Morning. I want us to build a tracked crawler for inspecting sewer and storm pipes, with a pan-and-tilt camera that it can raise. Our dealers sell to small drain contractors who work two to a van and can't pay for a truck system. Pipes run from 400 to 800 mm, and the lens has to sit within 15 mm of the centreline in all of them. The camera must turn endlessly and look at least 120 degrees to either side of straight ahead. Stripped down, the same carrier should pass a 225 mm pipe; the camera fitting for that version can come later. Two people lift it, so 32 kg at most.

It drags up to 150 N of wet tether at 12 m/min, and should last three hours on a charge with the lights on, pulling hard a tenth of the time. It has to be IP68 at 40 m of water. Grit eats seals, so a worn seal on the drive must never flood the body. If power dies, the camera stays at its height. If it snags while we haul the thing out, it should give way before anything bends. The lifting point takes an 850 N snatch. The handset's stop button must kill all motion, even with the tether cut or our software hung. Dealers already stock the drum, the handset and the 19.2 V charger, so use them: the tether is 6.2 mm thick, with data and switching cores and no power.

Plan on 150 a year. Build cost should stay under 11,000 euros, and all tooling together under 15,000. We have our own mills, lathes, press brake, laser, welding bay and printers, and the usual outside firms for moulding, castings, gears, plating, heat treatment, extrusions, circuit boards and rubber.

The designer's answer:

## What the pipe decides

On tracks the cleats' outer edges bear on a round wall. In a 400 mm pipe the centreline is then 156 mm above the cleats, in an 800 mm pipe 380 mm. The lens must travel 224 mm and stay level.

Pulling 150 N takes 75 N a track. On a pitch radius of 75.8 mm that is 5.7 N m. Skid-turning 28.8 kg on axles 321 mm apart, with friction of 0.6, takes 0.6 × 283 × 0.321 / 4 = 13.6 N m. Over tracks 207 mm apart that is 66 N, or 5.0 N m a side.

## Main choices

| Question | Option | Result |
|---|---|---|
| Carrier | Track frame built into the hull | About 275 mm wide; can't pass 225 mm |
| | **Four driven wheels, tracks bolted to their faces** | 142 mm wide when stripped |
| Drive through the wall | Shaft seals at four axles | One worn seal floods the hull |
| | **Magnetic coupling through a closed can** | No rotating seal in the hull |
| Raising the camera | Single-stage mast | Needs 224 mm of stroke; a 400 mm pipe leaves 202 mm above the deck |
| | Scissor | At 5° it needs 11 times the weight as push, and its feet slide in grit |
| | **Parallel links, 267 mm** | Level camera, only plain pivots outside |
| Hull, 300 halves a year | Die casting | The die alone would break the tooling limit |
| | Milled from solid | A 10 kg block for each half, mostly turned to chips |
| | **Sand casting, one pattern for both halves** | Cheap pattern; thicker walls |

## Hull and drive train

The hull splits along its middle. One casting serves left and right, turned end for end. Eight M5 screws and two dowels close it on an O-ring, and outside pressure presses the seam shut. The gear rooms are milled from the seam, so gear clearance doesn't depend on the sand core.

The neck between the wheels is only 50 mm wide, so the 36 mm gearmotors lie lengthwise in the wider belly. Each drives a 20:40 bevel pair, then five 36-tooth gears of module 1.5 to a 40-tooth gear on each axle. With an odd number between them, both axles turn the same way.

Motor torque of 4.75 N m × 2 × 40/36 gives 10.6 N m, and about 8.7 after losses, against the 5.7 needed. Turning under full pull would take 75 + 66 = 141 N from one track, which at a friction of 0.6 grips only 0.6 × 283 / 2 = 85 N. It slips first, so turns need a slack tether. A bridge beyond the bevel pinion carries both the motor shaft's end and the bevel wheel's pin, so neither gear is overhung.

## Getting torque into the wheel

A magnet ring on the rotor drags a second ring in the wheel through a stainless can 1.4 mm thick. The magnets stand 2.8 mm apart. I estimate slip at 14 N m, still to be measured. That is above the drive's 11.1 N m peak, so the drive can't pull it out of step, while a harder shock from outside slips the magnets instead of reaching the gears. The wheel's bearings sit outside the can in a greased room with its own pressure seal. If that seal wears out, a wheel is lost and the hull stays dry.

## Tracks

A bought HTD 14M belt with welded cleats runs on 34-tooth pulleys, each held to its wheel by four M6 screws. Bevelled side plates keep off the wall, by 1.4 mm at the closest in a 400 mm pipe, or 0.9 mm when the frame's play is taken up. A shoe on jack screws tensions the belt. One plate seat is a slot, because HDPE grows more with warmth than the hull.

## Arm that stays put, and gives

Head and camera weigh about 3.7 kg and the links 0.7 kg. Held level they need (3.7 × 0.267 + 0.7 × 0.134) × 9.81 = 10.6 N m. The drive is rated at 15 N m.

A gearmotor straight on the shaft would run back without power. I use a lead screw, Tr 12 × 3, whose nut swings a forked lever. Its thread rises 3 mm in π × 10.5 mm, a slope of 0.09, so the arm holds while thread friction stays above that; greased bronze can come close. A thrust ball bearing takes the load.

The lever grips the shaft through two tolerance rings that slip at 22 N m together. With the arm upright that is 82 N at the head. The lower it lies, the harder the pull must be: at 10°, with the weight helping, (22 − 10.6 × cos 10°) / (0.267 × sin 10°) = 249 N. A pin in the shaft runs in a slot in the lever's hub, which lets the arm fold by 90°, from upright right down to level; a plain 10 mm hole would stop it at 27° and leave it solid. If one ring's 11 N m has to cross the slotted hub, its 4 mm wall sees 3 × 11,000 / (37 × 4²) = 56 MPa, while even annealed 42CrMo4 bears about 240 MPa in shear.

## Camera

The barrel pans on two 6804 bearings 28.5 mm apart, with a slip ring in the hollow spindle. Tilt is ±140°, with a peg as end stop, because its cable does wind up. Both axes use a 0.32 N m gearmotor with a clutch. Through 18:42 teeth that gives 0.75 N m before losses, at 31°/s. The 0.6 kg tilt head, even 20 mm off axis, needs 0.12 N m; the rest is for seal friction, still to be measured.

## Materials and processes

| Pieces | Material | Process and what it asks |
|---|---|---|
| Hull halves | A356 | Sand cast, then milled; 1.2° draft, stock on machined faces |
| Wheel hubs; arm, head, camera and lift bodies | 6061-T6 | Milled or turned, anodised where wet; no tooling |
| Chassis plate | 7075-T6 | Cut and milled; one plate locates every gear pin |
| Drive gears | 16MnCr5 | Hobbed, case-hardened, bores ground |
| Lift lever, rollers, gear pins | 42CrMo4 | Milled or turned |
| Axle cans, shafts, spindle | Stainless 316 | Turned; seal lands ground and hard-chromed |
| Magnet back irons | Stainless 430 | Turned; must be magnetic |
| Pulleys; track plates and shoes | Acetal; HDPE | Machined |
| Small pan and tilt gears | Brass, acetal | Hobbed |
| Tray, gear guards, web | 5052-H32 | Laser cut; tray and web bent |
| Tyres, tether boot | NBR | Moulded |

Motors, belts, bevel gears, bearings, seals, magnets, lead screw, battery, slip ring, camera block and connectors are bought.

## Power, cables and stop

The tether has no power cores, so a 19.2 V, 6 Ah pack (115 Wh) rides in the belly. Floodlights, camera and control draw about 23 W with converter losses. Both tracks at full load draw 108 W, which for a tenth of the time averages 11 W. That gives 3.4 hours if the crawler stands still the rest of the time.

One tether loop switches the supply on. A second, through the stop button, holds on the switch that feeds the track, lift, pan and tilt drivers. A cut tether opens both without software.

One harness leaves the nose and splits in the arm base. Two cables run up inside the rear links, with slack at the pivots.

## Assembly and service

Gears, motors, tray, battery and board are built on the chassis plate. That goes into the right hull half; the leads are plugged with the left half standing alongside, then the hull is closed. Axle cartridges, wheels and tracks follow from outside, then nose cover, tail bracket and tether. The lift drive is built on its floor and closed as a unit, then arm, head and camera go on. The hull's vacuum test comes before the nose cover, which hides the test plug. Wheels, tracks, arm and camera all come off without opening the hull.

## Check against the brief

| Target | Verdict |
|---|---|
| Pipes of 400 to 800 mm | Met with new cleats; side plates clear by 0.9 mm at worst, so they rub once the cleats have worn by about 1.2 mm, and the belt must be changed by then |
| Lens within 15 mm of centre | Met; 7 mm high in 400 mm, reach of 429 mm covers the 380 needed |
| 225 mm when stripped | Met; belly clears by more than 6 mm. Camera fitting still open |
| 32 kg | To be weighed; planned at 28.8 kg |
| 12 m/min with 150 N | Motors meet it: 13.3 m/min and 230 N at rated load. Grip of 0.53 on wet pipe to be tested; short of that, the cleats must change |
| Three hours | To be tested; 3.4 by calculation with the tracks otherwise still, and three hours leaves under 5 W on average for light travel; if that takes more, the pack must grow |
| IP68 at 40 m | To be tested. The belly's flat wall, about 103 × 159 × 6 mm, sees 0.45 × 0.4 × 103² / 6² = 53 MPa; A356 yields at 165 MPa in temper T6, which the drawing must still name. The M8 connectors are IP68 with no depth given, so their maker must confirm 4 bar |
| Worn drive seal can't flood the body | Met; a flooded wheel still has the can and its static O-rings before the hull |
| Endless pan, 120° each way | Met; 140° |
| Arm holds without power | To be tested; it holds while thread friction stays above about 0.09, also under vibration. If it creeps, the lift motor needs a brake |
| Arm gives when snagged | Missed near level, where the arm lies in a 400 mm pipe, and where a snag that doesn't let go draws it in a wider one: from upright it can fold right down, but a straight pull along the links doesn't slip the rings, so a snag can still bend it. Before release the hardest pull of drum and tether must be found, and sums must show that links, pivots and head bear it; if they don't, the arm needs a second release, which the model doesn't have |
| 850 N snatch | Met by calculation: the worst cover screw, an M4, takes 579 N, or 66 MPa, and even the weakest stainless class yields only at 210 MPa |
| Stop button | Circuit does it; to be tested |
| Existing tether, handset and charger | The 6.2 mm tether fits; the handset's loop currents, the charger's plug and its end voltage (six LiFePO4 cells need 21.9 V) are to be tested |
| 11,000 and 15,000 euros | Not costed; parts, hours and tooling must be priced against both limits before release. The single hull pattern, machined plastics and stock drive parts serve it |

Two more weak spots stay open. Besides the wheels' seals, four rotating ones remain, two on the lift shaft and one each on pan and tilt, each rated 10 bar. A worn one floods the lift housing or the camera, so a wear test in grit must set when they are changed. The wheels also carry no encoder, so a slip of the magnetic coupling isn't measured; the buyer must be asked whether a sensor has to be added.

design.py (build123d, millimetres) builds the pieces and their assembly, and ends with product, the parts list, where each made piece names the folder of its shop programs. Its other words: bodies: what moves as one, the first standing still; joins: how the copies of a body hold; joints: a tree, each at 0 in the pose drawn; stops: copies that meet at the end of a range; loops: pins that close a linkage; couples: gears, screws, belts and cables; rolls: how it runs on the floor; cables: drawn only; order: each copy with the way it comes from, and how far; show: about six seconds of the product at work; along: threaded on before the wire is fixed; yearly: how many are made in a year; spec: the ratings, loads, sizes and flows of such a product; drives: what moves each axis; tools: tool points with their payload; tolerances: datums, sizes and fits that matter, by piece. Part 1 of 5:

FILE: design.py
"""Tracked pipe inspection crawler with an elevating pan-and-tilt camera. The nose points to -y, its left is +x."""
from contextlib import contextmanager
from functools import cache
from math import acos, asin, atan, atan2, cos, degrees, hypot, pi, radians, sin, sqrt, tan

from build123d import *


# ---------------------------------------------------------------- hull (heights from the axles)
AXLE_Y, AXLE_Z = 160.5, 82
HULL_END, HULL_TOP, HULL_BOTTOM, NOSE_TOP, NOSE_PAD = 202, 72, -61, 76, 182
NECK, BELLY, WHEEL_ARCH, HORN, KEEL = 25, 68, 75, 120, 104
SHOULDER = ((40, HULL_TOP), (BELLY, 54))
BILGE, BILGE_R = 10, 10  # the belly's lower edge is bevelled, and round inside, so that the wheels alone bear in a 200 mm pipe
NECK_ROOM, ROOM_END_Y, ROOM_FLOOR, ROOM_ROOF, BELLY_ROOM, HULL_WALL = 14.5, 195, -54, 64, 79.5, 6
CAST_STOCK, CAST_DRAFT, CAST_FILLET = 2, 1.2, 3
SEAM_SCREWS, SEAM_SEAT = ((178, 65), (130, 65), (138, -55), (181, -50)), 19
SEAM_DOWEL = (154, 65)
CHASSIS_PADS, PAD_RELIEF, PAD_FOOT = ((120, 24), (-100, 24)), 1, 9
FITTED_D, FITTED_L, FITTED_THREAD = 5, 10, 8  # shoulder screws ISO 7379, M4
FITTED_POSITION = 0.05  # the zone for the seats and threads of the two that locate the chassis
PORT_X, PORT_Z, CHARGE_Z = 8, 37, 46  # a D-hole at one end of each half, a thread M8 x 1 at the other
PORT_HOLE, PORT_FLAT, PORT_THREAD, PORT_GROOVE, PORT_NUT = 8.1, 3.3, 11.5, 0.76, (11, 2.5)  # for an M8 x 0.5 panel socket with a flat and a ring nut
PLUG_D, PLUG_H, PLUG_ARM, PLUG_RING, PLUG_SEAT = 10, 18.5, 21, 5.5, 7.5  # an M8 panel socket with its angled plug
TAIL_NECK = 10  # the sockets in the tail are longer by this, and stand clear of the tail bracket
ANGLED_PLUGS = {"Arm": (0, -20), "Tether": (TAIL_NECK, 70), "Camera": (0, 0)}  # neck, and the cable's angle from the socket's flat
NOSE_Z = 15
MOUNT_HOLES = [(x, y) for x in (-13, 13) for y in (-53.5, 53.5)]  # the camera seat on nose, tail and head
DECK_END_SCREW, DECK_MID_SCREW = (17, 153), (24, 35)

# ---------------------------------------------------------------- gear train
MODULE, AXLE_TEETH, IDLER_TEETH = 1.5, 40, 36
GEAR_IN, GEAR_OUT, CHASSIS_HALF, CHASSIS_BOTTOM, CHASSIS_TOP = 5, 13, 4, -50, 33.5
GUARD_FROM, GUARD_TO, GUARD_T, GUARD_SCREWS, HULL_LEAD = 92, 189.5, 1.5, (110, 150), 3
IDLER_PITCH = MODULE * IDLER_TEETH
IDLER_Z = -sqrt((MODULE * (AXLE_TEETH + IDLER_TEETH) / 2) ** 2 - (AXLE_Y - 2 * IDLER_PITCH) ** 2)
DRIVE_Y, PIN_D, BUSH_D, BUSH_L, BUSH_IN = IDLER_PITCH, 8, 12, 6, 4.2
IDLER_CLIP, DRIVE_CLIP, DRIVE_HUB_D, DRIVE_SHOULDER, ROTOR_SEAT = 10.4, 30.9, 20, 17, 30
KEY, KEY_L, KEY_Z, KEY_FLOOR, PINION_GRUB = 4, 10, 23.5, 7.5, -31
ROTOR_PINS, ROTOR_FLANGE = ((0, -18.5), (0, 18.5)), 20
BEVEL_MODULE, BEVEL_TEETH, BEVEL_PINION_TEETH, BEVEL_FACE = 1.25, 40, 20, 8
MOTOR_X, MOTOR_FACE, MOTOR_D, MOTOR_L, MOTOR_CIRCLE = 41, 12, 36, 88, 14
BRACKET_Y, BRACKET_SCREW, BRACKET_WALL = IDLER_PITCH / 2, 23, 5
NOSE_BEARING, NOSE_BOSS, BRIDGE_HALF, BRIDGE_SCREW = 25.5, 9.5, 5, 22.5  # 688, beyond the bevel pinion, from the motor's face and axis
BRIDGE_EYE, EYE_HALF, EYE_END, DRIVE_PIN_END = DRIVE_Y - MOTOR_FACE - NOSE_BEARING, 11, 7.5, MOTOR_X + 2  # the bridge's eye carries the drive pin's end
TRAY_Z, TRAY_T, TRAY_SCREW, TRAY_LIP, TRAY_LIP_Y, TRAY_LIP_H, TRAY_RELIEF = 7, 2, 79.5, 49.5, 45, 16, 2.5
PACK, POST_H = (98, 150, 34), 37  # the pack is as long as two cells of 70.5, their tabs and wrap, and the protection board on its end
POSTS = [(x, y) for x in (-53, 53) for y in (-60, 60)]
MAIN_BOARD, BOARD_T = (114, 130), 1.6
MAIN_PLUGS = {"battery": (0, -1, 6), "left motor": (26, -1, 2), "arm": (-26, -1, 12), "right motor": (-26, 1, 2), "tether": (24, 1, 8), "charge": (0, 1, 2)}  # x, which end of the board, poles
HEADER_L, PLUG_OUT, LEAK_PLUG = 10, 7.5, (-46, 18)  # Micro-Fit 3.0, right-angled
HEADER_PEG = (3.65, 4.6, 2.4)  # the clips of a two-pole header: from its middle, from the board's end, hole

# ---------------------------------------------------------------- magnetic drive and wheel (lengths from the hull's seam)
CAN_R, CAN_BORE, CAN_FLOOR, CAN_END, STUB_R, STUB_END = 32, 30.6, 55.5, 58.5, 10, 67.5
FLANGE_R, FLANGE_TOP, FLANGE_CIRCLE = 45, 29.5, 39
MAGNET_IN, MAGNET_OUT, ROTOR_R, IRON_BORE, IRON_R = 40.5, 54.5, 26, 37, 41
WHEEL_BEARINGS, INNER_SHAFT_END, WASHER_TOP = (30, 60.5), 66, 69.7  # 6813 and 6804
HUB_CAP_D, HUB_CAP_L, HUB_CAP_SEAT = 35, 5, 66
ROTOR_BEARINGS = (6.5, 47.5)  # 6901
WHEEL_IN, WHEEL_FACE, HUB_R, HUB_PILOT, HUB_FLOOR, WHEEL_CIRCLE = 27, 70, 55, 50, 59, 42
TYRE_R, RIM_R, TYRE_STEP, TYRE_KNEE, TYRE_OUT, TYRE_OUT_R, RIBS, RIB_DEPTH, TREAD_GROOVE = 72, 62, 42, 52, 66, 57, 45, 3, 4.5

# ---------------------------------------------------------------- tracks: HTD 14M belt
BELT_PITCH, BELT_TEETH, PULLEY_TEETH, CLEATS = 14, 80, 34, 27
PITCH_R = BELT_PITCH * PULLEY_TEETH / (2 * pi)
BELT_LAND, BELT_BACK, BELT_TOOTH = 1.4, 1.6, 7.4  # from the pitch line
TOOTH_R, TOOTH_FILLET, GROOVE_R, GROOVE_TIP, GROOVE_DEPTH, GROOVE_FLARE = 4.55, 1.35, 4.8, 1.6, 6.3, 4  # ISO 13050 H14M
BELT_W, CLEAT_W, HUMP, HUMP_R = 48, 7, 17.9, 100
PLATE_IN, TRACK_IN, TRACK_OUT, PLATE_OUT = 72, 79, 128, 137
TRACK_X = (TRACK_IN + TRACK_OUT) / 2
PLATE_R, PLATE_PEAK, PLATE_BEVEL, PLATE_RIM, RECESS = 76.5, 104, 9.5, 1.5, 5
BOSS_R, BOSS_SLOT, PULLEY_WEB = 58, 3, 10
TOP_SPACER, LOW_SPACER, SPACER_D = (94, 55.5), (102, -60.5), 10
SPACERS = [(s * y, z) for y, z in (TOP_SPACER, LOW_SPACER) for s in (-1, 1)]
OUTER_SEAT, INNER_SEAT, JACK, LIMITER_D = 134, 74.5, 8, 8

# ---------------------------------------------------------------- arm base (heights from the deck)
DECK_Z = AXLE_Z + HULL_TOP
BASE_HALF, DECK_PLATE_T, BASE_H, COVER_H, HUMP_H = 28.5, 4, 29, 43, 65
BASE_FRONT, BASE_BACK, SLOPE_TOP, SLOPE_FOOT, SLOPE_BLEND, DECK_SEAT = -160, -14, -130, 12, 3, 12
LIFT_STEP, LIFT_BACK, FLOOR_T, PLINTH_H = 62, 160, 4, 9
LIFT_ROOM = (16, -6, 152)  # half width, front, back
DECK_PLATE_SCREWS = ((-142, 21), (-52, 21), (132, 21))
COVER_SCREWS, COVER_SEAT = ((0, -137), (-23, -21), (23, -21)), 31
LOOP_Y, PAD_H, CLAMP_H, ROPE_X, ROPE_D, LOOP_TOP = -100, 10, 9, 8, 5, 127
CLAMP_L, ROPE_SQUEEZE, ROPE_MOUTH, WIRE_D, STRIPPED, STOP_SEAT, STOP_D, STOP_L = 39, 0.5, 3, 3, 2, 12, 7, 12
CLAMP_SCREWS = [(x, LOOP_Y + y) for x in (-14.5, 14.5) for y in (-10, 10)]
FLOOR_SCREWS = [(x, y) for x in (-24, 24) for y in (0, 82)]
BASE_CABLE_Z, LIFT_GLAND_Z = 10, 18
SPLICE = (0, -80, 13)
PORT_COVER_Y, PORT_COVER_R = 135, 11

# ---------------------------------------------------------------- arm
LIFT, LIFT_LOW, LIFT_HIGH = 39, 0, 87  # degrees above level
LINK, PIVOT_Y, PIVOT_H = 267, 109, 44
OFFSET = (-48.7, -24.4)  # from the rear links' pivots to the front links'
LINK_IN, LINK_OUT, LINK_BOSS, LINK_ROOT, LINK_TIP, FRONT_LINK_R, SQUARE = 35.5, 41.5, 30.8, 14, 10.5, 9.5, 11
CAP_T, CAP_CIRCLE = 2, 10
WEB_SCREWS, WEB_SCREW_V = (92, 171, 241), 4.5
CLIP_V, CLIP_R, CLIP_T = 4, 2.05, 0.5  # cable clips under the web's nuts
CLIP_EYE, LEAD_CLIP_R = WEB_SCREW_V + CLIP_V, HULL_LEAD / 2 + 0.05
WEB_T, WEB_V, WEB_EDGE, WEB_FROM, WEB_TO, WEB_NOTCH, WEB_NOTCH_R, WEB_FLANGE = 2, 11, -8.5, 56, 172, 148, 25, (50, 246)
ROD_U, ROD_D, COLLARS = 227.5, 6, (30, 19, 13)

# ---------------------------------------------------------------- lift drive: a lead screw's nut swings a forked lever on the lift shaft
LIFT_SHAFT_D, SHAFT_BUSH_L = 14, 8
SCREW_D, SCREW_LEAD, SCREW_JOURNAL, SCREW_H, SCREW_SOCKET = 12, 3, 8, 23, 9  # Tr 12 x 3
NUT_HALF, NUT_FRONT, NUT_BACK, NUT_PIN_D, ROLLER_D = 9, 6, 8.5, 8, 11  # front and back: from the trunnions
LEVER_HUB_R, LEVER_L, LEVER_OFFSET, PRONG_ROOT, PRONG_TIP = 11, 36.5, 3, 7, 3  # the slot runs ahead of the shaft by the offset
LEVER_H, LEVER_HALF, CHEEK_IN = PIVOT_H - SCREW_H, LIFT_ROOM[0] - 0.2, NUT_HALF + 0.2
NUT_LOW, NUT_Y, NUT_HIGH = (PIVOT_Y - LEVER_H * tan(radians(a - LIFT)) - LEVER_OFFSET / cos(radians(a - LIFT)) for a in (LIFT_LOW, LIFT, LIFT_HIGH))
SCREW_BUSH_D, SCREW_FLANGE_D, SCREW_FLANGE_T, SCREW_BUSH_L = 11, 14, 1.5, 5.5
BLOCK_Y, STOP_Y = round(NUT_HIGH - NUT_FRONT - SCREW_FLANGE_T, 2), round(NUT_LOW + NUT_BACK, 2)  # the nut meets the front bush's flange at the top of the lift, a ridge of the floor at the bottom
SCREW_COLLAR_D, SCREW_COLLAR_T, SCREW_ROOT, THRUST_D, THRUST_T, THRUST_WASHER = 13, 3, 8.5, 16, 5, 1.6  # thrust ball bearing F8-16M
LUG_Y, LUG_T = STOP_Y + 0.5 + SCREW_COLLAR_T + THRUST_T, 5
BLOCK_T, BLOCK_TOP, BLOCK_SCREW, LUG_TOP, LIFT_MOTOR_CIRCLE, LIFT_MOTOR_SEAT = 8, 34, 12, 32, 10.5, 1.5
CLUTCH_D, CLUTCH_L, FOLD_PIN, FOLD_SLOT = 15.5, 10, 5, 6  # the overload clutch's tolerance rings; its pin and slot let the arm fold by a quarter turn
LIFT_SENSOR, SENSOR_MAGNET, LIFT_PROBE = (10, 54, 5), (6, 3), (9, 20)

# ---------------------------------------------------------------- head (from the rear links' upper pivot)
HEAD_Y, HEAD_Z = PIVOT_Y - LINK * cos(radians(LIFT)), DECK_Z + PIVOT_H + LINK * sin(radians(LIFT))
HEAD_HALF, HEAD_PLATE_T, HEAD_FRONT, HEAD_BACK, HEAD_TOP, HEAD_BOTTOM, HEAD_BEVEL = 43, 5, -86, -65, 12, -34.5, 1
SEAT_Y, SEAT_Z, TIE = -89, -35, (-24, -12, -13, 7)
HEAD_SCREWS, TIE_SCREWS, EAR_SCREWS = ((-70, -15), (-80, -29), (-80, 6)), ((-18, 2), (-16.5, -8)), ((-44, 7.5), (-61, 7.5))
LAMP_X, LAMP_Z, LAMP_R, LAMP_FRONT, LAMP_BACK, EAR_Z = 36, 28, 16, -68, -38, 4
BEZEL_R, BEZEL_T, BEZEL_CIRCLE, LAMP_WINDOW, LAMP_DEPTH = 14, 2.5, 11.5, 18, 8
CHANNEL_H, POTTING_H = 7.5, 4.5

# ---------------------------------------------------------------- camera (z forward from its seat, y up)
BARREL_R, BASE_R, BASE_FLAT, BASE_L, LUG_R, LUG_HALF, LUG_SEAT = 44.5, 42, 25, 47.5, 61.5, 19.5, 8
BASE_WALL = 8  # under the camera's socket
NOSE_L, NOSE_R, NOSE_SEAT = 21, 45.5, 4
CLIP_SCREWS = ((-13, 5), (-25, 5))
HUB_BACK, HUB_JOINT, HUB_SPIGOT, HUB_FACE, HUB_CIRCLE, HUB_SEAT, MOUTH_R = 48, 59.5, 65.5, 68, 40.5, 54, 35
SPINDLE_BACK, SPINDLE_FLANGE, SPINDLE_SEAT, SPINDLE_CIRCLE, PAN_BEARINGS = 19.5, 25.5, 5, 17, (32.5, 61)  # 6804
HUB_NOSE, HUB_NOSE_R = 26, 20.5
ANGLE_MAGNET, ANGLE_SENSOR, SENSOR_R = (13, 25, 3), (10, 2.5), 11
MAGNET_ROOM_R, MAGNET_RECESS, SENSOR_POCKET = ANGLE_MAGNET[1] / 2 + 1, 1.5, 6
PAN_MODULE, TILT_MODULE, PINION_TEETH, GEAR_TEETH = 0.8, 1, 18, 42
PAN_MOTOR = (0, -PAN_MODULE * (PINION_TEETH + GEAR_TEETH) / 2)
PAN_GEAR, PAN_SEAT, CHASSIS_Z, CAMERA_POST = (69.5, 74), 19.5, (76, 79), 8
LEG_CIRCLE, LEG_ANGLES, RETAINER_CIRCLE, RETAINER_ANGLES = 28, (60, 130, 215), 21, (0, 95, 180)
CAMERA_POSTS, CAMERA_PROBE = ((17, 12), (-24, 0), (17, -14)), (10, -1)
CAMERA_PLUGS = {"slip ring": (0, 26), "pan motor": (-18, -14), "tilt motor": (-18, 15), "head": (19, -1)}
ROOM_R, ROOM_FLAT, ROOM_END = 33, 24.5, 120.5
FORK_HALF, FORK_ROOT, CHEEK_FROM, CHEEK_OUT, CHEEK_HALF, CHEEK_R, CHEEK_FLAT_R = 29, 125, 69, 36, 33.5, 42, 26.5
TILT_Z, TILT_RANGE = 182, 140
TILT_IDLER = TILT_Z - TILT_MODULE * GEAR_TEETH
TILT_MOTOR = TILT_IDLER - TILT_MODULE * (PINION_TEETH + GEAR_TEETH) / 2
CHEEK_CABLE, CHEEK_BOSS, CHEEK_FLOOR, TILT_GEAR, GEAR_POCKET = 91, 24, 31, (31.5, 35.5), 22.7
CHEEK_LONG_SCREWS = [(y, z) for y in (-29, 29) for z in (82, 115)]
CHEEK_SHORT_SCREWS = [(y, z) for y in (-29, 29) for z in (148, 181)] + [(y, 206) for y in (-15.5, 15.5)]
CHEEK_ROOM, CHEEK_SEAT, TRUNNION_R, TRUNNION_CIRCLE, TRUNNION_SEAT = 5, 37.5, 18, 15, 41
SMALL_MOTOR_D, SMALL_MOTOR_L, SMALL_MOTOR_CIRCLE, PINION_BORE, PINION_FLAT = 16, 40, 5.5, 3.05, 1.03

# ---------------------------------------------------------------- tilt head (z forward from the tilt axis)
TILT_HALF, TILT_HIGH, TILT_BACK, TILT_JOINT, TILT_FACE = 28, 35, -36, 32, 42
TILT_ROOM, TILT_POCKET, LEDGE = (19.5, 27), 23.5, 19
TILT_SEAT, TILT_FLAT, TILT_COLLAR, TILT_SEAL, PEG_R, PEG_D, PEG_H = 9, 3.7, 25, 25.5, 9, 5, 2
FACE_R, FACE_T, LED_CIRCLE, LENS_D, LED_WINDOW, WINDOW_T = 33.5, 2, 25.3, 34, 13, 3
LED_ANGLES, FACE_SCREW_ANGLES = (45, 90, 135, 225, 270, 315), tuple(22.5 + 45 * k for k in range(8))
CORNER_SCREWS, CORNER_SEAT = [(x, y) for x in (-23, 23) for y in (-30, 30)], 37
LED_BOARD, LED_PLUG = (43, 58.6, 14), (9, 19.5)  # width, height, corner radius
ZOOM_SCREWS, LEDGE_SCREWS, ZOOM_PLATE_T = ((-12, 15.5), (12, -15.5)), ((0, -24), (0, 24)), 1.5

# ---------------------------------------------------------------- tether fitting (z aft from the tail)
SWIVEL_Z, SWIVEL_Y, TAIL_T, TAIL_HALF, TONGUE_HALF, YOKE_R, YOKE_EAR, YOKE_ROOT = 63, -6, 12, 24, 8, 22, 19, 24
YOKE_END, SOCKET_END, NUT_FROM, NUT_TO, NUT_R, BOOT_END, TETHER_D = 92, 132, 72, 103, 24, 200, 6.2  # from the swivel

BEARINGS = {"688": (8, 10.8, 16, 5), "6901": (12, 15.8, 24, 6), "6804": (20, 23.8, 32, 7), "6813": (65, 71.5, 85, 10)}  # bore, inner ring, outside, width
SHAFT_SEALS = {"tilt": (11, 17, 4), "lift": (LIFT_SHAFT_D, 22, 4), "pan": (22, 32, 5), "wheel": (2 * FLANGE_R, 100, 4)}  # pressure seals: shaft, seat, width
PITCH = {1.6: 0.35, 2: 0.4, 2.5: 0.45, 3: 0.5, 4: 0.7, 5: 0.8, 6: 1, 8: 1, 12: 1.5}  # M8 and M12 are the fine threads of ports and glands
CLEAR = {1.6: 1.8, 2: 2.4, 2.5: 2.9, 3: 3.4, 4: 4.5, 5: 5.5, 6: 6.6, 8: 9}
PRESS, BEARING_PRESS = 0.015, 0.005  # on the radius: of a pressed shaft, of a ball bearing's seat (M7)
X, Y, Z = Vector(1, 0, 0), Vector(0, 1, 0), Vector(0, 0, 1)
CUT, KEEP = Mode.SUBTRACT, Mode.INTERSECT


# ================================================================ sketches and features that many pieces share
def polar(radius, angles):
    return [(radius * cos(radians(a)), radius * sin(radians(a))) for a in angles]


def around(count, first=0):
    return [first + 360 * k / count for k in range(count)]


def side(x):
    """Sketches in (y, z), extrudes toward +x."""
    return Plane.YZ.offset(x)


def front(y):
    """Sketches in (x, z), extrudes toward -y."""
    return Plane.XZ.offset(-y)


def level(z):
    return Plane.XY.offset(z)


def outline(*corners):
    """A face through corners (u, v) or (u, v, fillet radius)."""
    points, stops = [Vector(*c[:2]) for c in corners], []
    for k, (point, corner) in enumerate(zip(points, corners)):
        back, on = (points[k - 1] - point).normalized(), (points[(k + 1) % len(points)] - point).normalized()
        if len(corner) > 2:
            half = acos(back.dot(on)) / 2
            reach, sag = corner[2] / tan(half), corner[2] / sin(half) - corner[2]
            stops.append((point + back * reach, point + (back + on).normalized() * sag, point + on * reach))
        else:
            stops.append((point,))
    edges = []
    for stop, after in zip(stops, stops[1:] + stops[:1]):
        if len(stop) == 3:
            edges.append(Edge.make_three_point_arc(*stop))
        if (after[0] - stop[-1]).length > 1e-6:
            edges.append(Edge.make_line(stop[-1], after[0]))
    face = Face(Wire(edges))
    return face if face.normal_at().Z > 0 else -face


def both_sides(*half):
    """Corners on the +u side, followed by their mirror images."""
    return [*half, *[(-c[0], *c[1:]) for c in half[::-1] if c[0]]]


def oblong(u0, u1, v0, v1, radius=0):
    return outline(*[(u, v, radius) if radius else (u, v) for u, v in ((u0, v0), (u1, v0), (u1, v1), (u0, v1))])


def grown(face, by):
    return Face(face.outer_wire().offset_2d(by))


def turned(*corners):
    """The half section of a turned piece about Z, from corners (r, z) or (r, z, chamfer)."""
    points, section = [Vector(*c[:2]) for c in corners], []
    for k, (point, corner) in enumerate(zip(points, corners)):
        ends = (points[k - 1], points[(k + 1) % len(points)])
        section += [point + (end - point).normalized() * corner[2] for end in ends] if len(corner) > 2 else [point]
    return Plane.XZ * outline(*[(p.X, p.Y) for p in section])


def sleeve(bore, outside, z0, z1, chamfer=0):
    edge = (chamfer,) if chamfer else ()
    return turned((bore / 2, z0, *edge), (outside / 2, z0, *edge), (outside / 2, z1, *edge), (bore / 2, z1, *edge))


def seal_groove(radius, z, cord):
    """Corners of a static O-ring's groove in a shaft, rising: 22% squeeze."""
    half, root = 0.7 * cord, radius - 0.75 * cord
    return [(radius, z - half), (root, z - half), (root, z + half), (radius, z + half)]


def clip_groove(radius, z, root, width):
    return [(radius, z), (root, z), (root, z + width), (radius, z + width)]


def cord_groove(path, plane, cord, depth):
    """Cuts the face groove of an O-ring along the edge of path, behind the plane."""
    extrude(plane * grown(path, 0.68 * cord).cut(grown(path, -0.68 * cord)), depth, dir=-plane.z_dir, mode=CUT)


def at_holes(points, way):
    return Locations(*[Plane(p, z_dir=way) for p in points])


def drill(points, way, d, depth, mode=CUT):
    with at_holes(points, way):
        Cylinder(d / 2, depth, align=(Align.CENTER, Align.CENTER, Align.MIN), mode=mode)


def boss(points, way, d, height):
    drill(points, way, d, height, Mode.ADD)


def counterbore(seats, way, size, through, head, above):
    drill(seats, way, CLEAR[size], through)
    drill(seats, -way, head, above)


def countersink(points, way, d, mouth):
    with at_holes(points, way):
        Cone(mouth / 2, d / 2, (mouth - d) / 2, align=(Align.CENTER, Align.CENTER, Align.MIN), mode=CUT)


def lead_in(points, way, d):
    countersink(points, way, d, d + 0.8)


def thread_depths(size, grip):
    """Depth of thread and of tap drill for a screw that enters by grip."""
    thread = round(grip + 1.5 * PITCH[size] + 0.05, 1)
    return thread, round(thread + 1.5 * PITCH[size] + 0.15, 1)


def tap(points, way, size, grip):
    """Blind tapped holes."""
    (thread, hole), core = thread_depths(size, grip), (size - PITCH[size]) / 2
    section = turned((0, 0), (size / 2, 0), (size / 2, thread), (core, thread), (core, hole), (0, hole + core * tan(radians(20))))
    with at_holes(points, way):
        add(Solid.revolve(section, 360, Axis.Z), mode=CUT)


def tap_through(points, way, size, depth):
    drill(points, way, size, depth)


def fitted_seat(points, way):
    """For a shoulder screw that has passed the chassis plate or a bridge: a reamed seat that locates, and its thread."""
    enters = FITTED_L - 2 * CHASSIS_HALF
    drill(points, way, FITTED_D, enters + 1)
    tap(points, way, 4, enters + FITTED_THREAD)


def window_seat(points, way, window, cord):
    """Recess for a window. Its O-ring lies in a groove, whose inner lip backs it against the water and stops the glass after 0.1."""
    drill(points, way, window + 0.2, WINDOW_T + 0.1)
    with at_holes(points, way):
        add(Solid.revolve(sleeve(window + 0.2 - 2.6 * cord, window + 0.2, 0, WINDOW_T + 0.8 * cord), 360, Axis.Z), mode=CUT)


def at_x(x, spots):
    return [(x, y, z) for y, z in spots]


def at_y(y, spots):
    return [(x, y, z) for x, z in spots]


def at_z(z, spots):
    return [(x, y, z) for x, y in spots]


def flatted(d, flat):
    """A circle with one flat, toward +X."""
    with BuildSketch() as shape:
        Circle(d / 2)
        add(oblong(flat, d, -d, d), mode=CUT)
    return shape.sketch


def flank(module, teeth, backlash):
    """Radius and half angle along a 20 degree involute tooth, from root to tip."""
    pitch = module * teeth / 2
    base, root, tip = pitch * cos(radians(20)), pitch - 1.25 * module, pitch + module
    roll = lambda r: tan(acos(base / r)) - acos(base / r)
    half = lambda r: (pi * module / 2 - backlash) / (2 * pitch) + roll(pitch) - roll(max(r, base))
    return [(r, half(r)) for r in (root + (tip - root) * k / 5 for k in range(6))]


def toothed(teeth, side_points):
    """A gear's outline from (radius, half angle) along one flank; a tooth points along +X."""
    spot = lambda r, a: Vector(r * cos(a), r * sin(a))
    step, edges = 2 * pi / teeth, []
    (root, foot), (tip, land) = side_points[0], side_points[-1]
    for a in (k * step for k in range(teeth)):
        edges += [Edge.make_spline([spot(r, a - h) for r, h in side_points]),
                  Edge.make_three_point_arc(spot(tip, a - land), spot(tip, a), spot(tip, a + land)),
                  Edge.make_spline([spot(r, a + h) for r, h in side_points[::-1]]),
                  Edge.make_three_point_arc(spot(root, a + foot), spot(root, a + step / 2), spot(root, a + step - foot))]
    return Face(Wire(edges))


def backlash(module):
    return round(0.08 * module, 2)


def gear_outline(module, teeth):
    return toothed(teeth, flank(module, teeth, backlash(module)))


def meshed(turn, teeth, other, toward):
    """How a gear with other teeth stands, when it lies at the angle toward from one that stands at turn."""
    return toward + 180 + 180 / other + (toward - turn) * teeth / other


# ================================================================ hull
FLANGE_SCREWS = polar(FLANGE_CIRCLE, around(6, 30))


def hull_room():
    return outline(*both_sides((122, ROOM_FLOOR, 8), (131, -45, 8), (170, -45, 10), (ROOM_END_Y, -20, 10), (ROOM_END_Y, 56, 8), (114, 56, 8), (106, ROOM_ROOF, 8)))


def seam_seal_path():
    return grown(hull_room(), 3.4)


@cache
def hull_hollow():
    """What the sand core keeps free: the belly, and the gear room with stock on its floor and walls; less the ribs and the chassis pads."""
    (x0, z0), (x1, z1) = SHOULDER
    slope, skin = (z1 - z0) / (x1 - x0), HULL_WALL * hypot(x1 - x0, z1 - z0) / (x1 - x0)
    seam = side(-CAST_STOCK)
    with BuildPart() as belly_room:
        room = outline(*both_sides((92, ROOM_FLOOR, 8), (BELLY_ROOM + 2.5, -24, 30), (BELLY_ROOM, 24, 30), (96, ROOM_ROOF, 8)))
        extrude(seam * room, BELLY - HULL_WALL + CAST_STOCK, taper=CAST_DRAFT)
        fillet(belly_room.faces().sort_by(Axis.X)[-1].edges(), CAST_FILLET)
        wall = BELLY - HULL_WALL
        roof = outline((x0 - 30, z0 - skin - 30 * slope), (wall, z1 - skin - HULL_WALL * slope, 2 * CAST_FILLET), (wall, 0), (x1, 0), (x1, NOSE_TOP + 20))
        extrude(front(HORN) * roof, 2 * HORN, mode=CUT)
        floor = ROOM_FLOOR + (wall + CAST_STOCK) * tan(radians(CAST_DRAFT))
        bilge = outline((-CAST_STOCK, ROOM_FLOOR), (wall, floor, BILGE_R), (wall, 0), (BELLY, 0), (BELLY, HULL_BOTTOM))
        extrude(front(HORN) * bilge, 2 * HORN, mode=CUT)
        for y in (-DECK_MID_SCREW[1], DECK_MID_SCREW[1]):  # ribs for the deck screws
            extrude(side(BELLY) * oblong(y - 8, y + 8, 56, NOSE_TOP, 5), NECK_ROOM + 2 - BELLY, taper=CAST_DRAFT, mode=CUT)
            fillet([e for e in belly_room.edges() if abs(e.center().Y - y) < 9 and e.center().Z > 55], 2)
    with BuildPart() as hollow:
        extrude(seam * grown(hull_room(), -CAST_STOCK), NECK_ROOM, taper=CAST_DRAFT)
        fillet(hollow.faces().sort_by(Axis.X)[-1].edges(), CAST_FILLET)
        add(belly_room.part)
        with at_holes(at_x(CHASSIS_HALF - CAST_STOCK, CHASSIS_PADS), X):
            Cone(6, 6.6, NECK_ROOM, align=(Align.CENTER, Align.CENTER, Align.MIN), mode=CUT)
        fillet(hollow.edges(Select.LAST).filter_by(GeomType.CIRCLE).group_by(Axis.X)[-1], 2)
    return hollow.part


@cache
def hull_pattern():
    """The outside of one hull half, with stock on the seam, the ends, the deck and the axle pads."""
    end, top, pad = HULL_END + CAST_STOCK, HULL_TOP + CAST_STOCK + 1, NOSE_TOP + CAST_STOCK
    (x0, z0), (x1, z1) = SHOULDER
    slope, seam = (z1 - z0) / (x1 - x0), side(-CAST_STOCK)
    with BuildSketch(seam) as belly:
        add(outline(*both_sides((KEEL, HULL_BOTTOM - 1), (KEEL, 0), (HORN, 0), (HORN, top + 1))))
        with Locations((-AXLE_Y, 0), (AXLE_Y, 0)):
            Circle(WHEEL_ARCH - 1, mode=CUT)
        fillet(belly.vertices(), 4)
    with BuildPart() as pattern:
        extrude(seam * oblong(-end - 10, end + 10, HULL_BOTTOM - 10, pad + 10), NECK - 1 + CAST_STOCK)
        extrude(belly.sketch, BELLY + CAST_STOCK, taper=CAST_DRAFT)
        fillet([e for e in pattern.edges().filter_by_position(Axis.X, NECK - 1.1, NECK - 0.9) if abs(e.center().Y) < AXLE_Y and HULL_BOTTOM - 5 < e.center().Z < pad + 5], CAST_FILLET)
        neck = both_sides((178, HULL_BOTTOM, 8), (end, HULL_BOTTOM + 14, 3), (end, pad, 2), (NOSE_PAD - 4, pad, 2), (NOSE_PAD - 10, top, 4))
        extrude(seam * outline(*neck), BELLY + CAST_STOCK, taper=CAST_DRAFT, mode=KEEP)
        extrude(front(end) * outline((x0 - 10, z0 - 10 * slope), (x1 + 7, z1 + 7 * slope), (x1 + 7, pad + 5)), 2 * end, mode=CUT)
        extrude(front(end) * outline((BELLY - BILGE, HULL_BOTTOM), (BELLY + 1, HULL_BOTTOM), (BELLY + 1, HULL_BOTTOM + BILGE + 1)), 2 * end, mode=CUT)
        with Locations(*[Plane((NECK - 2, y, 0), z_dir=X) for y in (-AXLE_Y, AXLE_Y)]):
            Cone(HULL_END - AXLE_Y + 1, HULL_END - AXLE_Y + 0.5, CAST_STOCK + 1.5, align=(Align.CENTER, Align.CENTER, Align.MIN))
    return pattern.part


@cache
def make_hull_half():
    """Left and right are the same casting, turned end for end. The gear room is milled from the seam, so that gears, guard and flange holes don't depend on the core."""
    pattern, hollow, d_hole = hull_pattern(), hull_hollow(), flatted(PORT_HOLE, PORT_FLAT)
    with BuildPart() as hull:
        add(pattern)
        add(hollow, mode=CUT)
        machined = both_sides((HULL_END, HULL_BOTTOM - 5), (HULL_END, NOSE_TOP), (NOSE_PAD, NOSE_TOP), (NOSE_PAD, HULL_TOP))
        extrude(side(0) * outline(*machined), BELLY + 5, mode=KEEP)
        with BuildSketch(side(0)):
            add([oblong(*sorted((way * (BELLY_ROOM - 4), way * HULL_END)), ROOM_FLOOR, ROOM_ROOF, 6.5) for way in (-1, 1)])  # the belly between them stays as cast
            add(hull_room(), mode=KEEP)
            with Locations(*CHASSIS_PADS):
                Circle(PAD_FOOT, mode=CUT)
        extrude(amount=NECK_ROOM, mode=CUT)
        drill(at_x(CHASSIS_HALF, CHASSIS_PADS), -X, 14, CHASSIS_HALF)
        fitted_seat(at_x(CHASSIS_HALF, CHASSIS_PADS), X)
        cord_groove(seam_seal_path(), Plane((0, 0, 0), Y, X).offset(0.78), 2, 0.78)  # half the depth in each half
        counterbore(at_x(SEAM_SEAT, SEAM_SCREWS), -X, 5, SEAM_SEAT, 9.5, 8)
        tap(at_x(0, [(-y, z) for y, z in SEAM_SCREWS]), X, 5, 11)
        for way in (-1, 1):
            axle = (NECK, way * AXLE_Y, 0)
            drill([(0, way * SEAM_DOWEL[0], SEAM_DOWEL[1])], X, 4, 7)
            drill([axle], X, 2 * FLANGE_R, 5)
            drill([axle], -X, 2 * CAN_R, NECK - 10)
            drill([axle], -X, 2 * CAN_R + 3.1, 2.7)  # O-ring 64 x 2
            lead_in([axle], -X, 2 * CAN_R + 3.1)
            tap([(NECK, way * AXLE_Y + y, z) for y, z in FLANGE_SCREWS], -X, 4, 5.5)
            tap([(x, way * HULL_END, NOSE_Z + z) for x, z in MOUNT_HOLES if x > 0], -way * Y, 5, 8)
            tap([(x, way * y, HULL_TOP) for x, y in (DECK_END_SCREW, DECK_MID_SCREW)], -Z, 5, 8)
        extrude(Plane((PORT_X, HULL_END, PORT_Z), Z, Y) * d_hole, 8, dir=-Y, mode=CUT)
        tap_through([(PORT_X, -HULL_END, CHARGE_Z)], Y, 8, 8)
    return hull.part


def lug_slots(seat, high):
    """Counterbores and middle slots of the lugs that nose cover and camera share."""
    counterbore(at_z(seat, MOUNT_HOLES), -Z, 5, seat, 10, high)
    for way in (-1, 1):
        extrude(level(4) * oblong(-4.5, 4.5, way * (NOSE_R + 1.5), way * (LUG_R + 8), 4.5), high, mode=CUT)


@cache
def make_nose_cover():
    with BuildPart() as cover:
        revolve(turned((0, 0), (LUG_R, 0), (LUG_R, 5), (NOSE_R + 1, NOSE_L - 1.5), (NOSE_R, NOSE_L - 1.5), (NOSE_R, NOSE_L), (0, NOSE_L)), Axis.Z)
        extrude(oblong(-LUG_HALF, LUG_HALF, -LUG_R - 1, LUG_R + 1), NOSE_L, mode=KEEP)
        lug_slots(NOSE_SEAT, NOSE_L)
        for room in (oblong(-16.5, 16.5, -38, 38, 5), oblong(-10.5, 5, 25, NOSE_R - 1, 4)):  # for the angled plug
            extrude(room, PLUG_H + 0.5, mode=CUT)
        extrude(oblong(-4, 4, 30, NOSE_R + 7, 3.5), PLUG_H - 1, mode=CUT)  # cable way
        extrude(oblong(-LUG_HALF - 1, LUG_HALF + 1, -32, 28), 7, mode=CUT)  # side windows
    return cover.part


# ================================================================ gear train
@cache
def make_chassis_plate():
    """Two shoulder screws locate it on the right hull half; it is relieved under the left half's pads, so that the seam closes whatever its thickness."""
    with BuildPart() as plate:
        edge = both_sides((42, CHASSIS_BOTTOM, 8), (62, -35, 8), (120, -35, 10), (AXLE_Y + 14, -12, 10), (AXLE_Y + 14, CHASSIS_TOP, 5), (91, CHASSIS_TOP, 3), (91, TRAY_Z, 6.5))
        extrude(outline(*edge), CHASSIS_HALF, both=True)
        pins = [(k * IDLER_PITCH, IDLER_Z, CHASSIS_HALF) for k in range(-2, 3)]
        drill(pins, -Z, PIN_D, 2 * CHASSIS_HALF)
        lead_in(pins, -Z, PIN_D)
        drill([(y, 0, CHASSIS_HALF) for y in (-AXLE_Y, AXLE_Y)], -Z, 12.1, 2 * CHASSIS_HALF)
        for way in (-1, 1):
            countersink([(y, 0, way * CHASSIS_HALF) for y in (-AXLE_Y, AXLE_Y)], -way * Z, 12.1, 13.3)
        screws = [(-y, z) for y, z in CHASSIS_PADS] + [(y, IDLER_Z + z) for y in (-BRACKET_Y, BRACKET_Y) for z in (-BRACKET_SCREW, BRACKET_SCREW)]
        drill(at_z(CHASSIS_HALF, screws), -Z, FITTED_D, 2 * CHASSIS_HALF)
        drill(at_z(CHASSIS_HALF, CHASSIS_PADS), -Z, 25, PAD_RELIEF)
        tap([(y, TRAY_Z, 0) for y in (-TRAY_SCREW, TRAY_SCREW)], -Y, 4, 8)
        tap([(way * y, CHASSIS_TOP, 0) for way in (-1, 1) for y in GUARD_SCREWS], -Y, 3, 5.5)
    return plate.part


@cache
def make_gear_guard():
    """It roofs the gears from wall to wall, and the leads are clipped to its top."""
    half = NECK_ROOM - 1
    with BuildPart() as guard:
        extrude(oblong(-half, half, GUARD_FROM, GUARD_TO, 2), GUARD_T)
        drill([(0, y, 0) for y in GUARD_SCREWS], Z, CLEAR[3], GUARD_T)
    return guard.part


def gear_pin(outer_clip, end):
    """Pressed into the chassis plate; a gear runs on each end, behind an E-clip DIN 6799 6."""
    run, seat = PIN_D / 2 - 0.02, PIN_D / 2 + PRESS
    with BuildPart() as pin:
        revolve(turned((0, -IDLER_CLIP - 2.5), (run, -IDLER_CLIP - 2.5, 0.4), *clip_groove(run, -IDLER_CLIP - 0.75, 3, 0.75), (run, -CHASSIS_HALF), (seat, 0.5 - CHASSIS_HALF),
                       (seat, CHASSIS_HALF - 0.5), (run, CHASSIS_HALF), *clip_groove(run, outer_clip, 3, 0.75), (run, end, 0.4), (0, end)), Axis.Z)
    return pin.part


@cache
def make_idler_pin():
    return gear_pin(IDLER_CLIP, IDLER_CLIP + 2.5)


@cache
def make_drive_pin():
    """It runs on past the bevel wheel, into the eye of the pinion's bridge."""
    return gear_pin(DRIVE_CLIP, DRIVE_PIN_END)


@cache
def make_idler_gear():
    with BuildPart() as gear:
        extrude(level(GEAR_IN) * gear_outline(MODULE, IDLER_TEETH), GEAR_OUT - GEAR_IN)
        revolve(turned((0, GEAR_OUT - 3), (18, GEAR_OUT - 3, 1), (18, GEAR_OUT), (0, GEAR_OUT)), Axis.Z, mode=CUT)
        drill([(0, 0, GEAR_IN)], Z, BUSH_D, GEAR_OUT)
        lead_in([(0, 0, GEAR_IN)], Z, BUSH_D)
    return gear.part


def key_outline():
    return oblong(-KEY / 2, KEY / 2, KEY_Z - KEY_L / 2, KEY_Z + KEY_L / 2, KEY / 2)


@cache
def make_drive_gear():
    end, shoulder = DRIVE_CLIP - 0.4, DRIVE_SHOULDER
    with BuildPart() as gear:
        extrude(level(GEAR_IN) * gear_outline(MODULE, IDLER_TEETH), GEAR_OUT - GEAR_IN)
        revolve(turned((0, GEAR_OUT), (14, GEAR_OUT), (13, GEAR_OUT + 1), (13, shoulder), (DRIVE_HUB_D / 2 + PRESS, shoulder), (DRIVE_HUB_D / 2 + PRESS, end, 0.4), (0, end)), Axis.Z)
        drill([(0, 0, GEAR_IN)], Z, BUSH_D, end)
        extrude(side(KEY_FLOOR) * key_outline(), KEY, mode=CUT)
    return gear.part


@cache
def make_axle_gear():
    with BuildPart() as gear:
        extrude(level(GEAR_IN) * gear_outline(MODULE, AXLE_TEETH), GEAR_OUT - GEAR_IN)
        drill([(0, 0, GEAR_IN)], Z, ROTOR_SEAT, GEAR_OUT)
        countersink([(0, 0, GEAR_OUT)], -Z, ROTOR_SEAT, ROTOR_SEAT + 1.2)
        drill(at_z(GEAR_IN, ROTOR_PINS), Z, 3, GEAR_OUT)
    return gear.part


@cache
def make_motor_bracket():
    """Around the motor's axis; its two legs reach the chassis plate between two gears, and its two posts carry the pinion's bridge."""
    foot, spine, out, high = CHASSIS_HALF - MOTOR_X, -20.5, MOTOR_D / 2, BRACKET_SCREW + 4.5
    legs = BRACKET_Y - MOTOR_FACE
    with BuildPart() as bracket:
        extrude(front(legs + 4) * outline((foot, -high), (out, -high, 9), (out, high, 9), (foot, high)), legs + 4)
        extrude(front(legs + 4) * oblong(spine, out + 1, -high - 1, high + 1), legs + 4 - BRACKET_WALL, mode=CUT)
        extrude(front(legs + 4) * oblong(foot - 8, spine - 6, 4 - BRACKET_SCREW, BRACKET_SCREW - 4, 4.5), legs + 4, mode=CUT)
        extrude(front(legs - 4) * oblong(foot - 1, spine - 6, -high - 1, high + 1), legs, mode=CUT)
        extrude(front(legs + 4) * oblong(foot, spine + 1, 4 - BRACKET_SCREW, BRACKET_SCREW - 4), 5, mode=CUT)  # passes the bevel wheel
        for way in (-1, 1):
            extrude(front(NOSE_BEARING) * oblong(-BRIDGE_HALF, BRIDGE_HALF, way * BRIDGE_SCREW - BRIDGE_HALF, way * BRIDGE_SCREW + BRIDGE_HALF, 2), NOSE_BEARING - BRACKET_WALL)
        drill([(0, 0, 0)], Y, 22, BRACKET_WALL)
        drill(at_y(0, polar(MOTOR_CIRCLE, around(4, 45))), Y, CLEAR[3], BRACKET_WALL)
        fitted_seat([(foot, legs, z) for z in (-BRACKET_SCREW, BRACKET_SCREW)], X)
        fitted_seat([(0, NOSE_BEARING, z) for z in (-BRIDGE_SCREW, BRIDGE_SCREW)], -Y)
    return bracket.part


@cache
def make_pinion_bridge():
    """Its bearing carries the end of the gearmotor's shaft and its eye the end of the drive pin, so that neither bevel gear is overhung."""
    thick, (_, _, seat, width) = 2 * CHASSIS_HALF, BEARINGS["688"]
    with BuildPart() as bridge:
        with BuildSketch() as shape:
            SlotCenterToCenter(2 * BRIDGE_SCREW, 2 * BRIDGE_HALF, rotation=90)
            Circle(NOSE_BOSS)
            fillet([v for v in shape.vertices() if 0 < abs(v.Y) < NOSE_BOSS], 4.5)
        extrude(amount=thick)
        drill([(0, 0, 0)], Z, seat - 2 * BEARING_PRESS, width)
        lead_in([(0, 0, 0)], Z, seat - 2 * BEARING_PRESS)
        drill([(0, 0, 0)], Z, 14, width + 1.5)
        extrude(level(thick) * oblong(-BRIDGE_HALF, BRIDGE_HALF, -EYE_HALF, EYE_HALF, 1), BRIDGE_EYE + EYE_END - thick)
        drill([(BRIDGE_HALF, 0, BRIDGE_EYE)], -X, PIN_D, 2 * BRIDGE_HALF)
        lead_in([(BRIDGE_HALF, 0, BRIDGE_EYE)], -X, PIN_D)
        drill([(0, y, 0) for y in (-BRIDGE_SCREW, BRIDGE_SCREW)], Z, FITTED_D, thick)
    return bridge.part


def tray_blank(lip_end):
    """The tray seen from above, with its lips reaching to lip_end."""
    wide, long, relief = MAIN_BOARD[0] / 2, PACK[1] / 2, TRAY_LIP - TRAY_T - 1.5
    quarter = [(lip_end, TRAY_LIP_Y), (relief, TRAY_LIP_Y), (relief, TRAY_LIP_Y + TRAY_RELIEF), (wide, TRAY_LIP_Y + TRAY_RELIEF, 2), (wide, long - 3, 3), (9, long - 3, 3), (9, TRAY_SCREW + 4.5, 3)]
    return outline(*both_sides(*[(c[0], -c[1], *c[2:]) for c in quarter[::-1]], *quarter))


@cache
def make_battery_tray():
    with BuildPart() as tray:
        extrude(tray_blank(TRAY_LIP - TRAY_T), TRAY_T)
        channel = both_sides((TRAY_LIP + TRAY_T, 0, 2 * TRAY_T), (TRAY_LIP + TRAY_T, TRAY_LIP_H), (TRAY_LIP, TRAY_LIP_H), (TRAY_LIP, TRAY_T, TRAY_T), (1, TRAY_T))
        extrude(front(0) * outline(*channel), TRAY_LIP_Y, both=True)
        drill(at_z(0, POSTS), Z, CLEAR[3], TRAY_T)
        drill([(0, y, 0) for y in (-TRAY_SCREW, TRAY_SCREW)], Z, CLEAR[4], TRAY_T)
    return tray.part


@cache
def make_main_board():
    with BuildPart() as board:
        with BuildSketch():
            RectangleRounded(*MAIN_BOARD, 3)
            with Locations(*POSTS):
                Circle(1.6, mode=CUT)
            aside, inward, hole = HEADER_PEG
            with Locations(*[(x + way * aside, end * (MAIN_BOARD[1] / 2 - inward)) for x, end, poles in MAIN_PLUGS.values() if poles == 2 for way in (-1, 1)]):
                Circle(hole / 2, mode=CUT)
        extrude(amount=BOARD_T)
    return board.part

# ================================================================ magnetic drive
@cache
def make_axle_housing():
    """The pressure wall between the two magnet rings; the wheel's bearings slide onto its two journals, and its seal runs on the flange's ground, hard-chromed rim."""
    seat, spigot, (inner, outer), (bore, _, _, width) = CAN_R - 0.02, NECK - 5, WHEEL_BEARINGS, BEARINGS["6813"]
    journal, stub = bore / 2 - BEARING_PRESS, STUB_R - BEARING_PRESS
    with BuildPart() as housing:
        revolve(turned((CAN_BORE, spigot), (seat, spigot, 0.4), (seat, NECK), (FLANGE_R, NECK, 0.4), (FLANGE_R, FLANGE_TOP, 0.8), (journal + 1.3, FLANGE_TOP), (journal + 1.3, inner), (journal, inner),
                       (journal, inner + width - 0.8), (seat, inner + width), (seat, CAN_END, 0.8), (STUB_R + 1.5, CAN_END), (STUB_R + 1.5, outer), (stub, outer), (stub, STUB_END - 0.1, 0.5),
                       (6, STUB_END - 0.1), (6, CAN_FLOOR, 0.6), (CAN_BORE, CAN_FLOOR)), Axis.Z)
        drill(at_z(NECK, FLANGE_SCREWS), Z, CLEAR[4], FLANGE_TOP - NECK)
        countersink(at_z(FLANGE_TOP, FLANGE_SCREWS), -Z, CLEAR[4], 8.96)
    return housing.part


@cache
def make_inner_shaft():
    end, collar, seat = INNER_SHAFT_END, ROTOR_BEARINGS[1] + 6, 6 - 0.02
    with BuildPart() as shaft:
        revolve(turned((0, 0.3), (6, 0.3, 0.5), *clip_groove(6, ROTOR_BEARINGS[0] - 1.15, 4.5, 1.15), (6, collar), (7.5, collar), (7.5, CAN_FLOOR), (seat, CAN_FLOOR),
                       *seal_groove(seat, CAN_END, 1.5), (seat, end, 0.6), (0, end)), Axis.Z)
        tap([(0, 0, end)], -Z, 5, 8.5)
    return shaft.part


@cache
def make_rotor():
    """The axle gear slides onto it, and drives it through two spring pins."""
    (inner, outer), seat, neck = ROTOR_BEARINGS, 12 - BEARING_PRESS, ROTOR_SEAT / 2 - 0.015
    with BuildPart() as rotor:
        revolve(turned((seat, inner, 0.3), (neck, inner, 0.5), (neck, GEAR_OUT), (21.5, GEAR_OUT), (21.5, ROTOR_FLANGE), (15, ROTOR_FLANGE), (15, MAGNET_IN - 2), (ROTOR_R + 2, MAGNET_IN - 2), (ROTOR_R + 2, MAGNET_IN),
                       (ROTOR_R - 0.04, MAGNET_IN), (ROTOR_R - 0.04, MAGNET_OUT, 0.5), (seat, MAGNET_OUT, 0.4), (seat, outer), (10.5, outer), (10.5, inner + 6), (seat, inner + 6)), Axis.Z)
        drill(at_z(GEAR_OUT, ROTOR_PINS), Z, 3, ROTOR_FLANGE - GEAR_OUT)
    return rotor.part


@cache
def make_back_iron():
    """Ferritic stainless, in the wheel's sealed, grease-packed room; knurled outside, so that it keeps its grip in the aluminium hub."""
    with BuildPart() as iron:
        revolve(sleeve(2 * IRON_BORE + 0.1, 2 * IRON_R + 2 * PRESS, MAGNET_IN, MAGNET_OUT, 0.5), Axis.Z)
    return iron.part


@cache
def make_wheel_hub():
    """Each bearing stands against a shoulder, back to back. A pressure seal shuts one end and a cap the other; the screw holes are blind, and the room is packed with grease."""
    (inner, outer), (_, _, large, width), small = WHEEL_BEARINGS, BEARINGS["6813"], BEARINGS["6804"][2] / 2 - BEARING_PRESS
    large, cap, (_, seat, deep) = large / 2 - BEARING_PRESS, HUB_CAP_D / 2, SHAFT_SEALS["wheel"]
    with BuildPart() as hub:
        revolve(turned((seat / 2, WHEEL_IN, 0.5), (HUB_R, WHEEL_IN, 0.5), (HUB_R, TYRE_OUT, 0.8), (HUB_PILOT, TYRE_OUT), (HUB_PILOT, WHEEL_FACE, 0.5), (cap, WHEEL_FACE, 0.5), (cap, HUB_CAP_SEAT),
                       (small, HUB_CAP_SEAT, 0.3), (small, outer), (small - 2, outer), (small - 2, HUB_FLOOR), (CAN_R + 1.5, HUB_FLOOR), (CAN_R + 1.5, MAGNET_OUT), (IRON_R, MAGNET_OUT),
                       (IRON_R, inner + width, 0.3), (large, inner + width), (large, WHEEL_IN + deep, 0.4), (seat / 2, WHEEL_IN + deep)), Axis.Z)
        tap(at_z(WHEEL_FACE, polar(WHEEL_CIRCLE, around(4, 45))), -Z, 6, 8.4)
    return hub.part


@cache
def make_wheel_washer():
    """It clamps the outer bearing's inner ring, under the hub's cap."""
    pilot, rim = INNER_SHAFT_END + 0.3, STUB_R + 1.5
    with BuildPart() as washer:
        revolve(turned((2.75, pilot), (5.9, pilot, 0.3), (5.9, STUB_END), (rim, STUB_END), (rim, WASHER_TOP, 0.3), (5.6, WASHER_TOP), (2.75, WASHER_TOP - 2.85)), Axis.Z)
    return washer.part


@cache
def make_tyre():
    with BuildPart() as groove:
        flank = ((TYRE_OUT_R, 0.5), (TYRE_R + 1, TREAD_GROOVE / 2 + 0.1))
        extrude(level(TYRE_STEP) * outline(*flank, *[(r, -half) for r, half in flank[::-1]]), TYRE_OUT - TYRE_STEP)
        floor = outline((TYRE_R - RIB_DEPTH, TYRE_STEP), (TYRE_R + 1, TYRE_STEP), (TYRE_R + 1, TYRE_OUT), (TYRE_OUT_R + 0.3, TYRE_OUT), (TYRE_R - RIB_DEPTH, TYRE_KNEE - 0.5))
        extrude(front(0) * floor, 3, both=True, mode=KEEP)
    with BuildPart() as tyre:
        revolve(turned((HUB_R, WHEEL_IN), (RIM_R, WHEEL_IN, 2), (RIM_R, TYRE_STEP), (TYRE_R, TYRE_STEP), (TYRE_R, TYRE_KNEE), (TYRE_OUT_R, TYRE_OUT), (HUB_R, TYRE_OUT)), Axis.Z)
        with PolarLocations(0, RIBS):
            add(groove.part, mode=CUT)
    return tyre.part


# ================================================================ tracks
def track_arcs(inset=0):
    """The belt's pitch line, or a line inset from it: centre, radius, first and last angle of its three arcs, anticlockwise."""
    centre = PITCH_R + HUMP - HUMP_R
    rise = degrees(atan2(centre, AXLE_Y) + asin((HUMP_R - PITCH_R) / hypot(centre, AXLE_Y)))
    return [((AXLE_Y, 0), PITCH_R - inset, -90, 90 - rise), ((0, centre), HUMP_R - inset, 90 - rise, 90 + rise), ((-AXLE_Y, 0), PITCH_R - inset, 90 + rise, 270)]


def on_arc(arc, angle):
    return Vector(*arc[0]) + Vector(cos(radians(angle)), sin(radians(angle))) * arc[1]


def track_face(inset):
    arcs, edges = track_arcs(inset), []
    for arc, after in zip(arcs, arcs[1:] + arcs[:1]):
        edges += [Edge.make_three_point_arc(*[on_arc(arc, a) for a in (arc[2], (arc[2] + arc[3]) / 2, arc[3])]), Edge.make_line(on_arc(arc, arc[3]), on_arc(after, after[2]))]
    return Face(Wire(edges))


def along_belt(count, first=0):
    """Even places on the pitch line from the bottom of the +u pulley; their X points outward."""
    arcs, runs = track_arcs(), []
    for arc, after in zip(arcs, arcs[1:] + arcs[:1]):
        runs += [(arc, None, radians(arc[3] - arc[2]) * arc[1]), (arc, on_arc(after, after[2]), (on_arc(after, after[2]) - on_arc(arc, arc[3])).length)]
    length, places = sum(run[2] for run in runs), []
    for k in range(count):
        way = (first + k * length / count) % length
        for arc, end, run in runs:
            if way <= run:
                angle = arc[3] if end else arc[2] + degrees(way / arc[1])
                spot = on_arc(arc, angle)
                places.append((spot + (end - spot) * (way / run) if end else spot, angle))
                break
            way -= run
    return places


def belt_tooth():
    """One tooth with its root fillets, toward -X from the pitch line."""
    land, foot = -BELT_LAND - 0.05, TOOTH_R + TOOTH_FILLET
    half = [(0, foot), (land, foot), (land, TOOTH_R, TOOTH_FILLET), (-BELT_TOOTH, TOOTH_R, TOOTH_R)]
    return outline(*half, *[(u, -v, *radius) for u, v, *radius in half[::-1]])
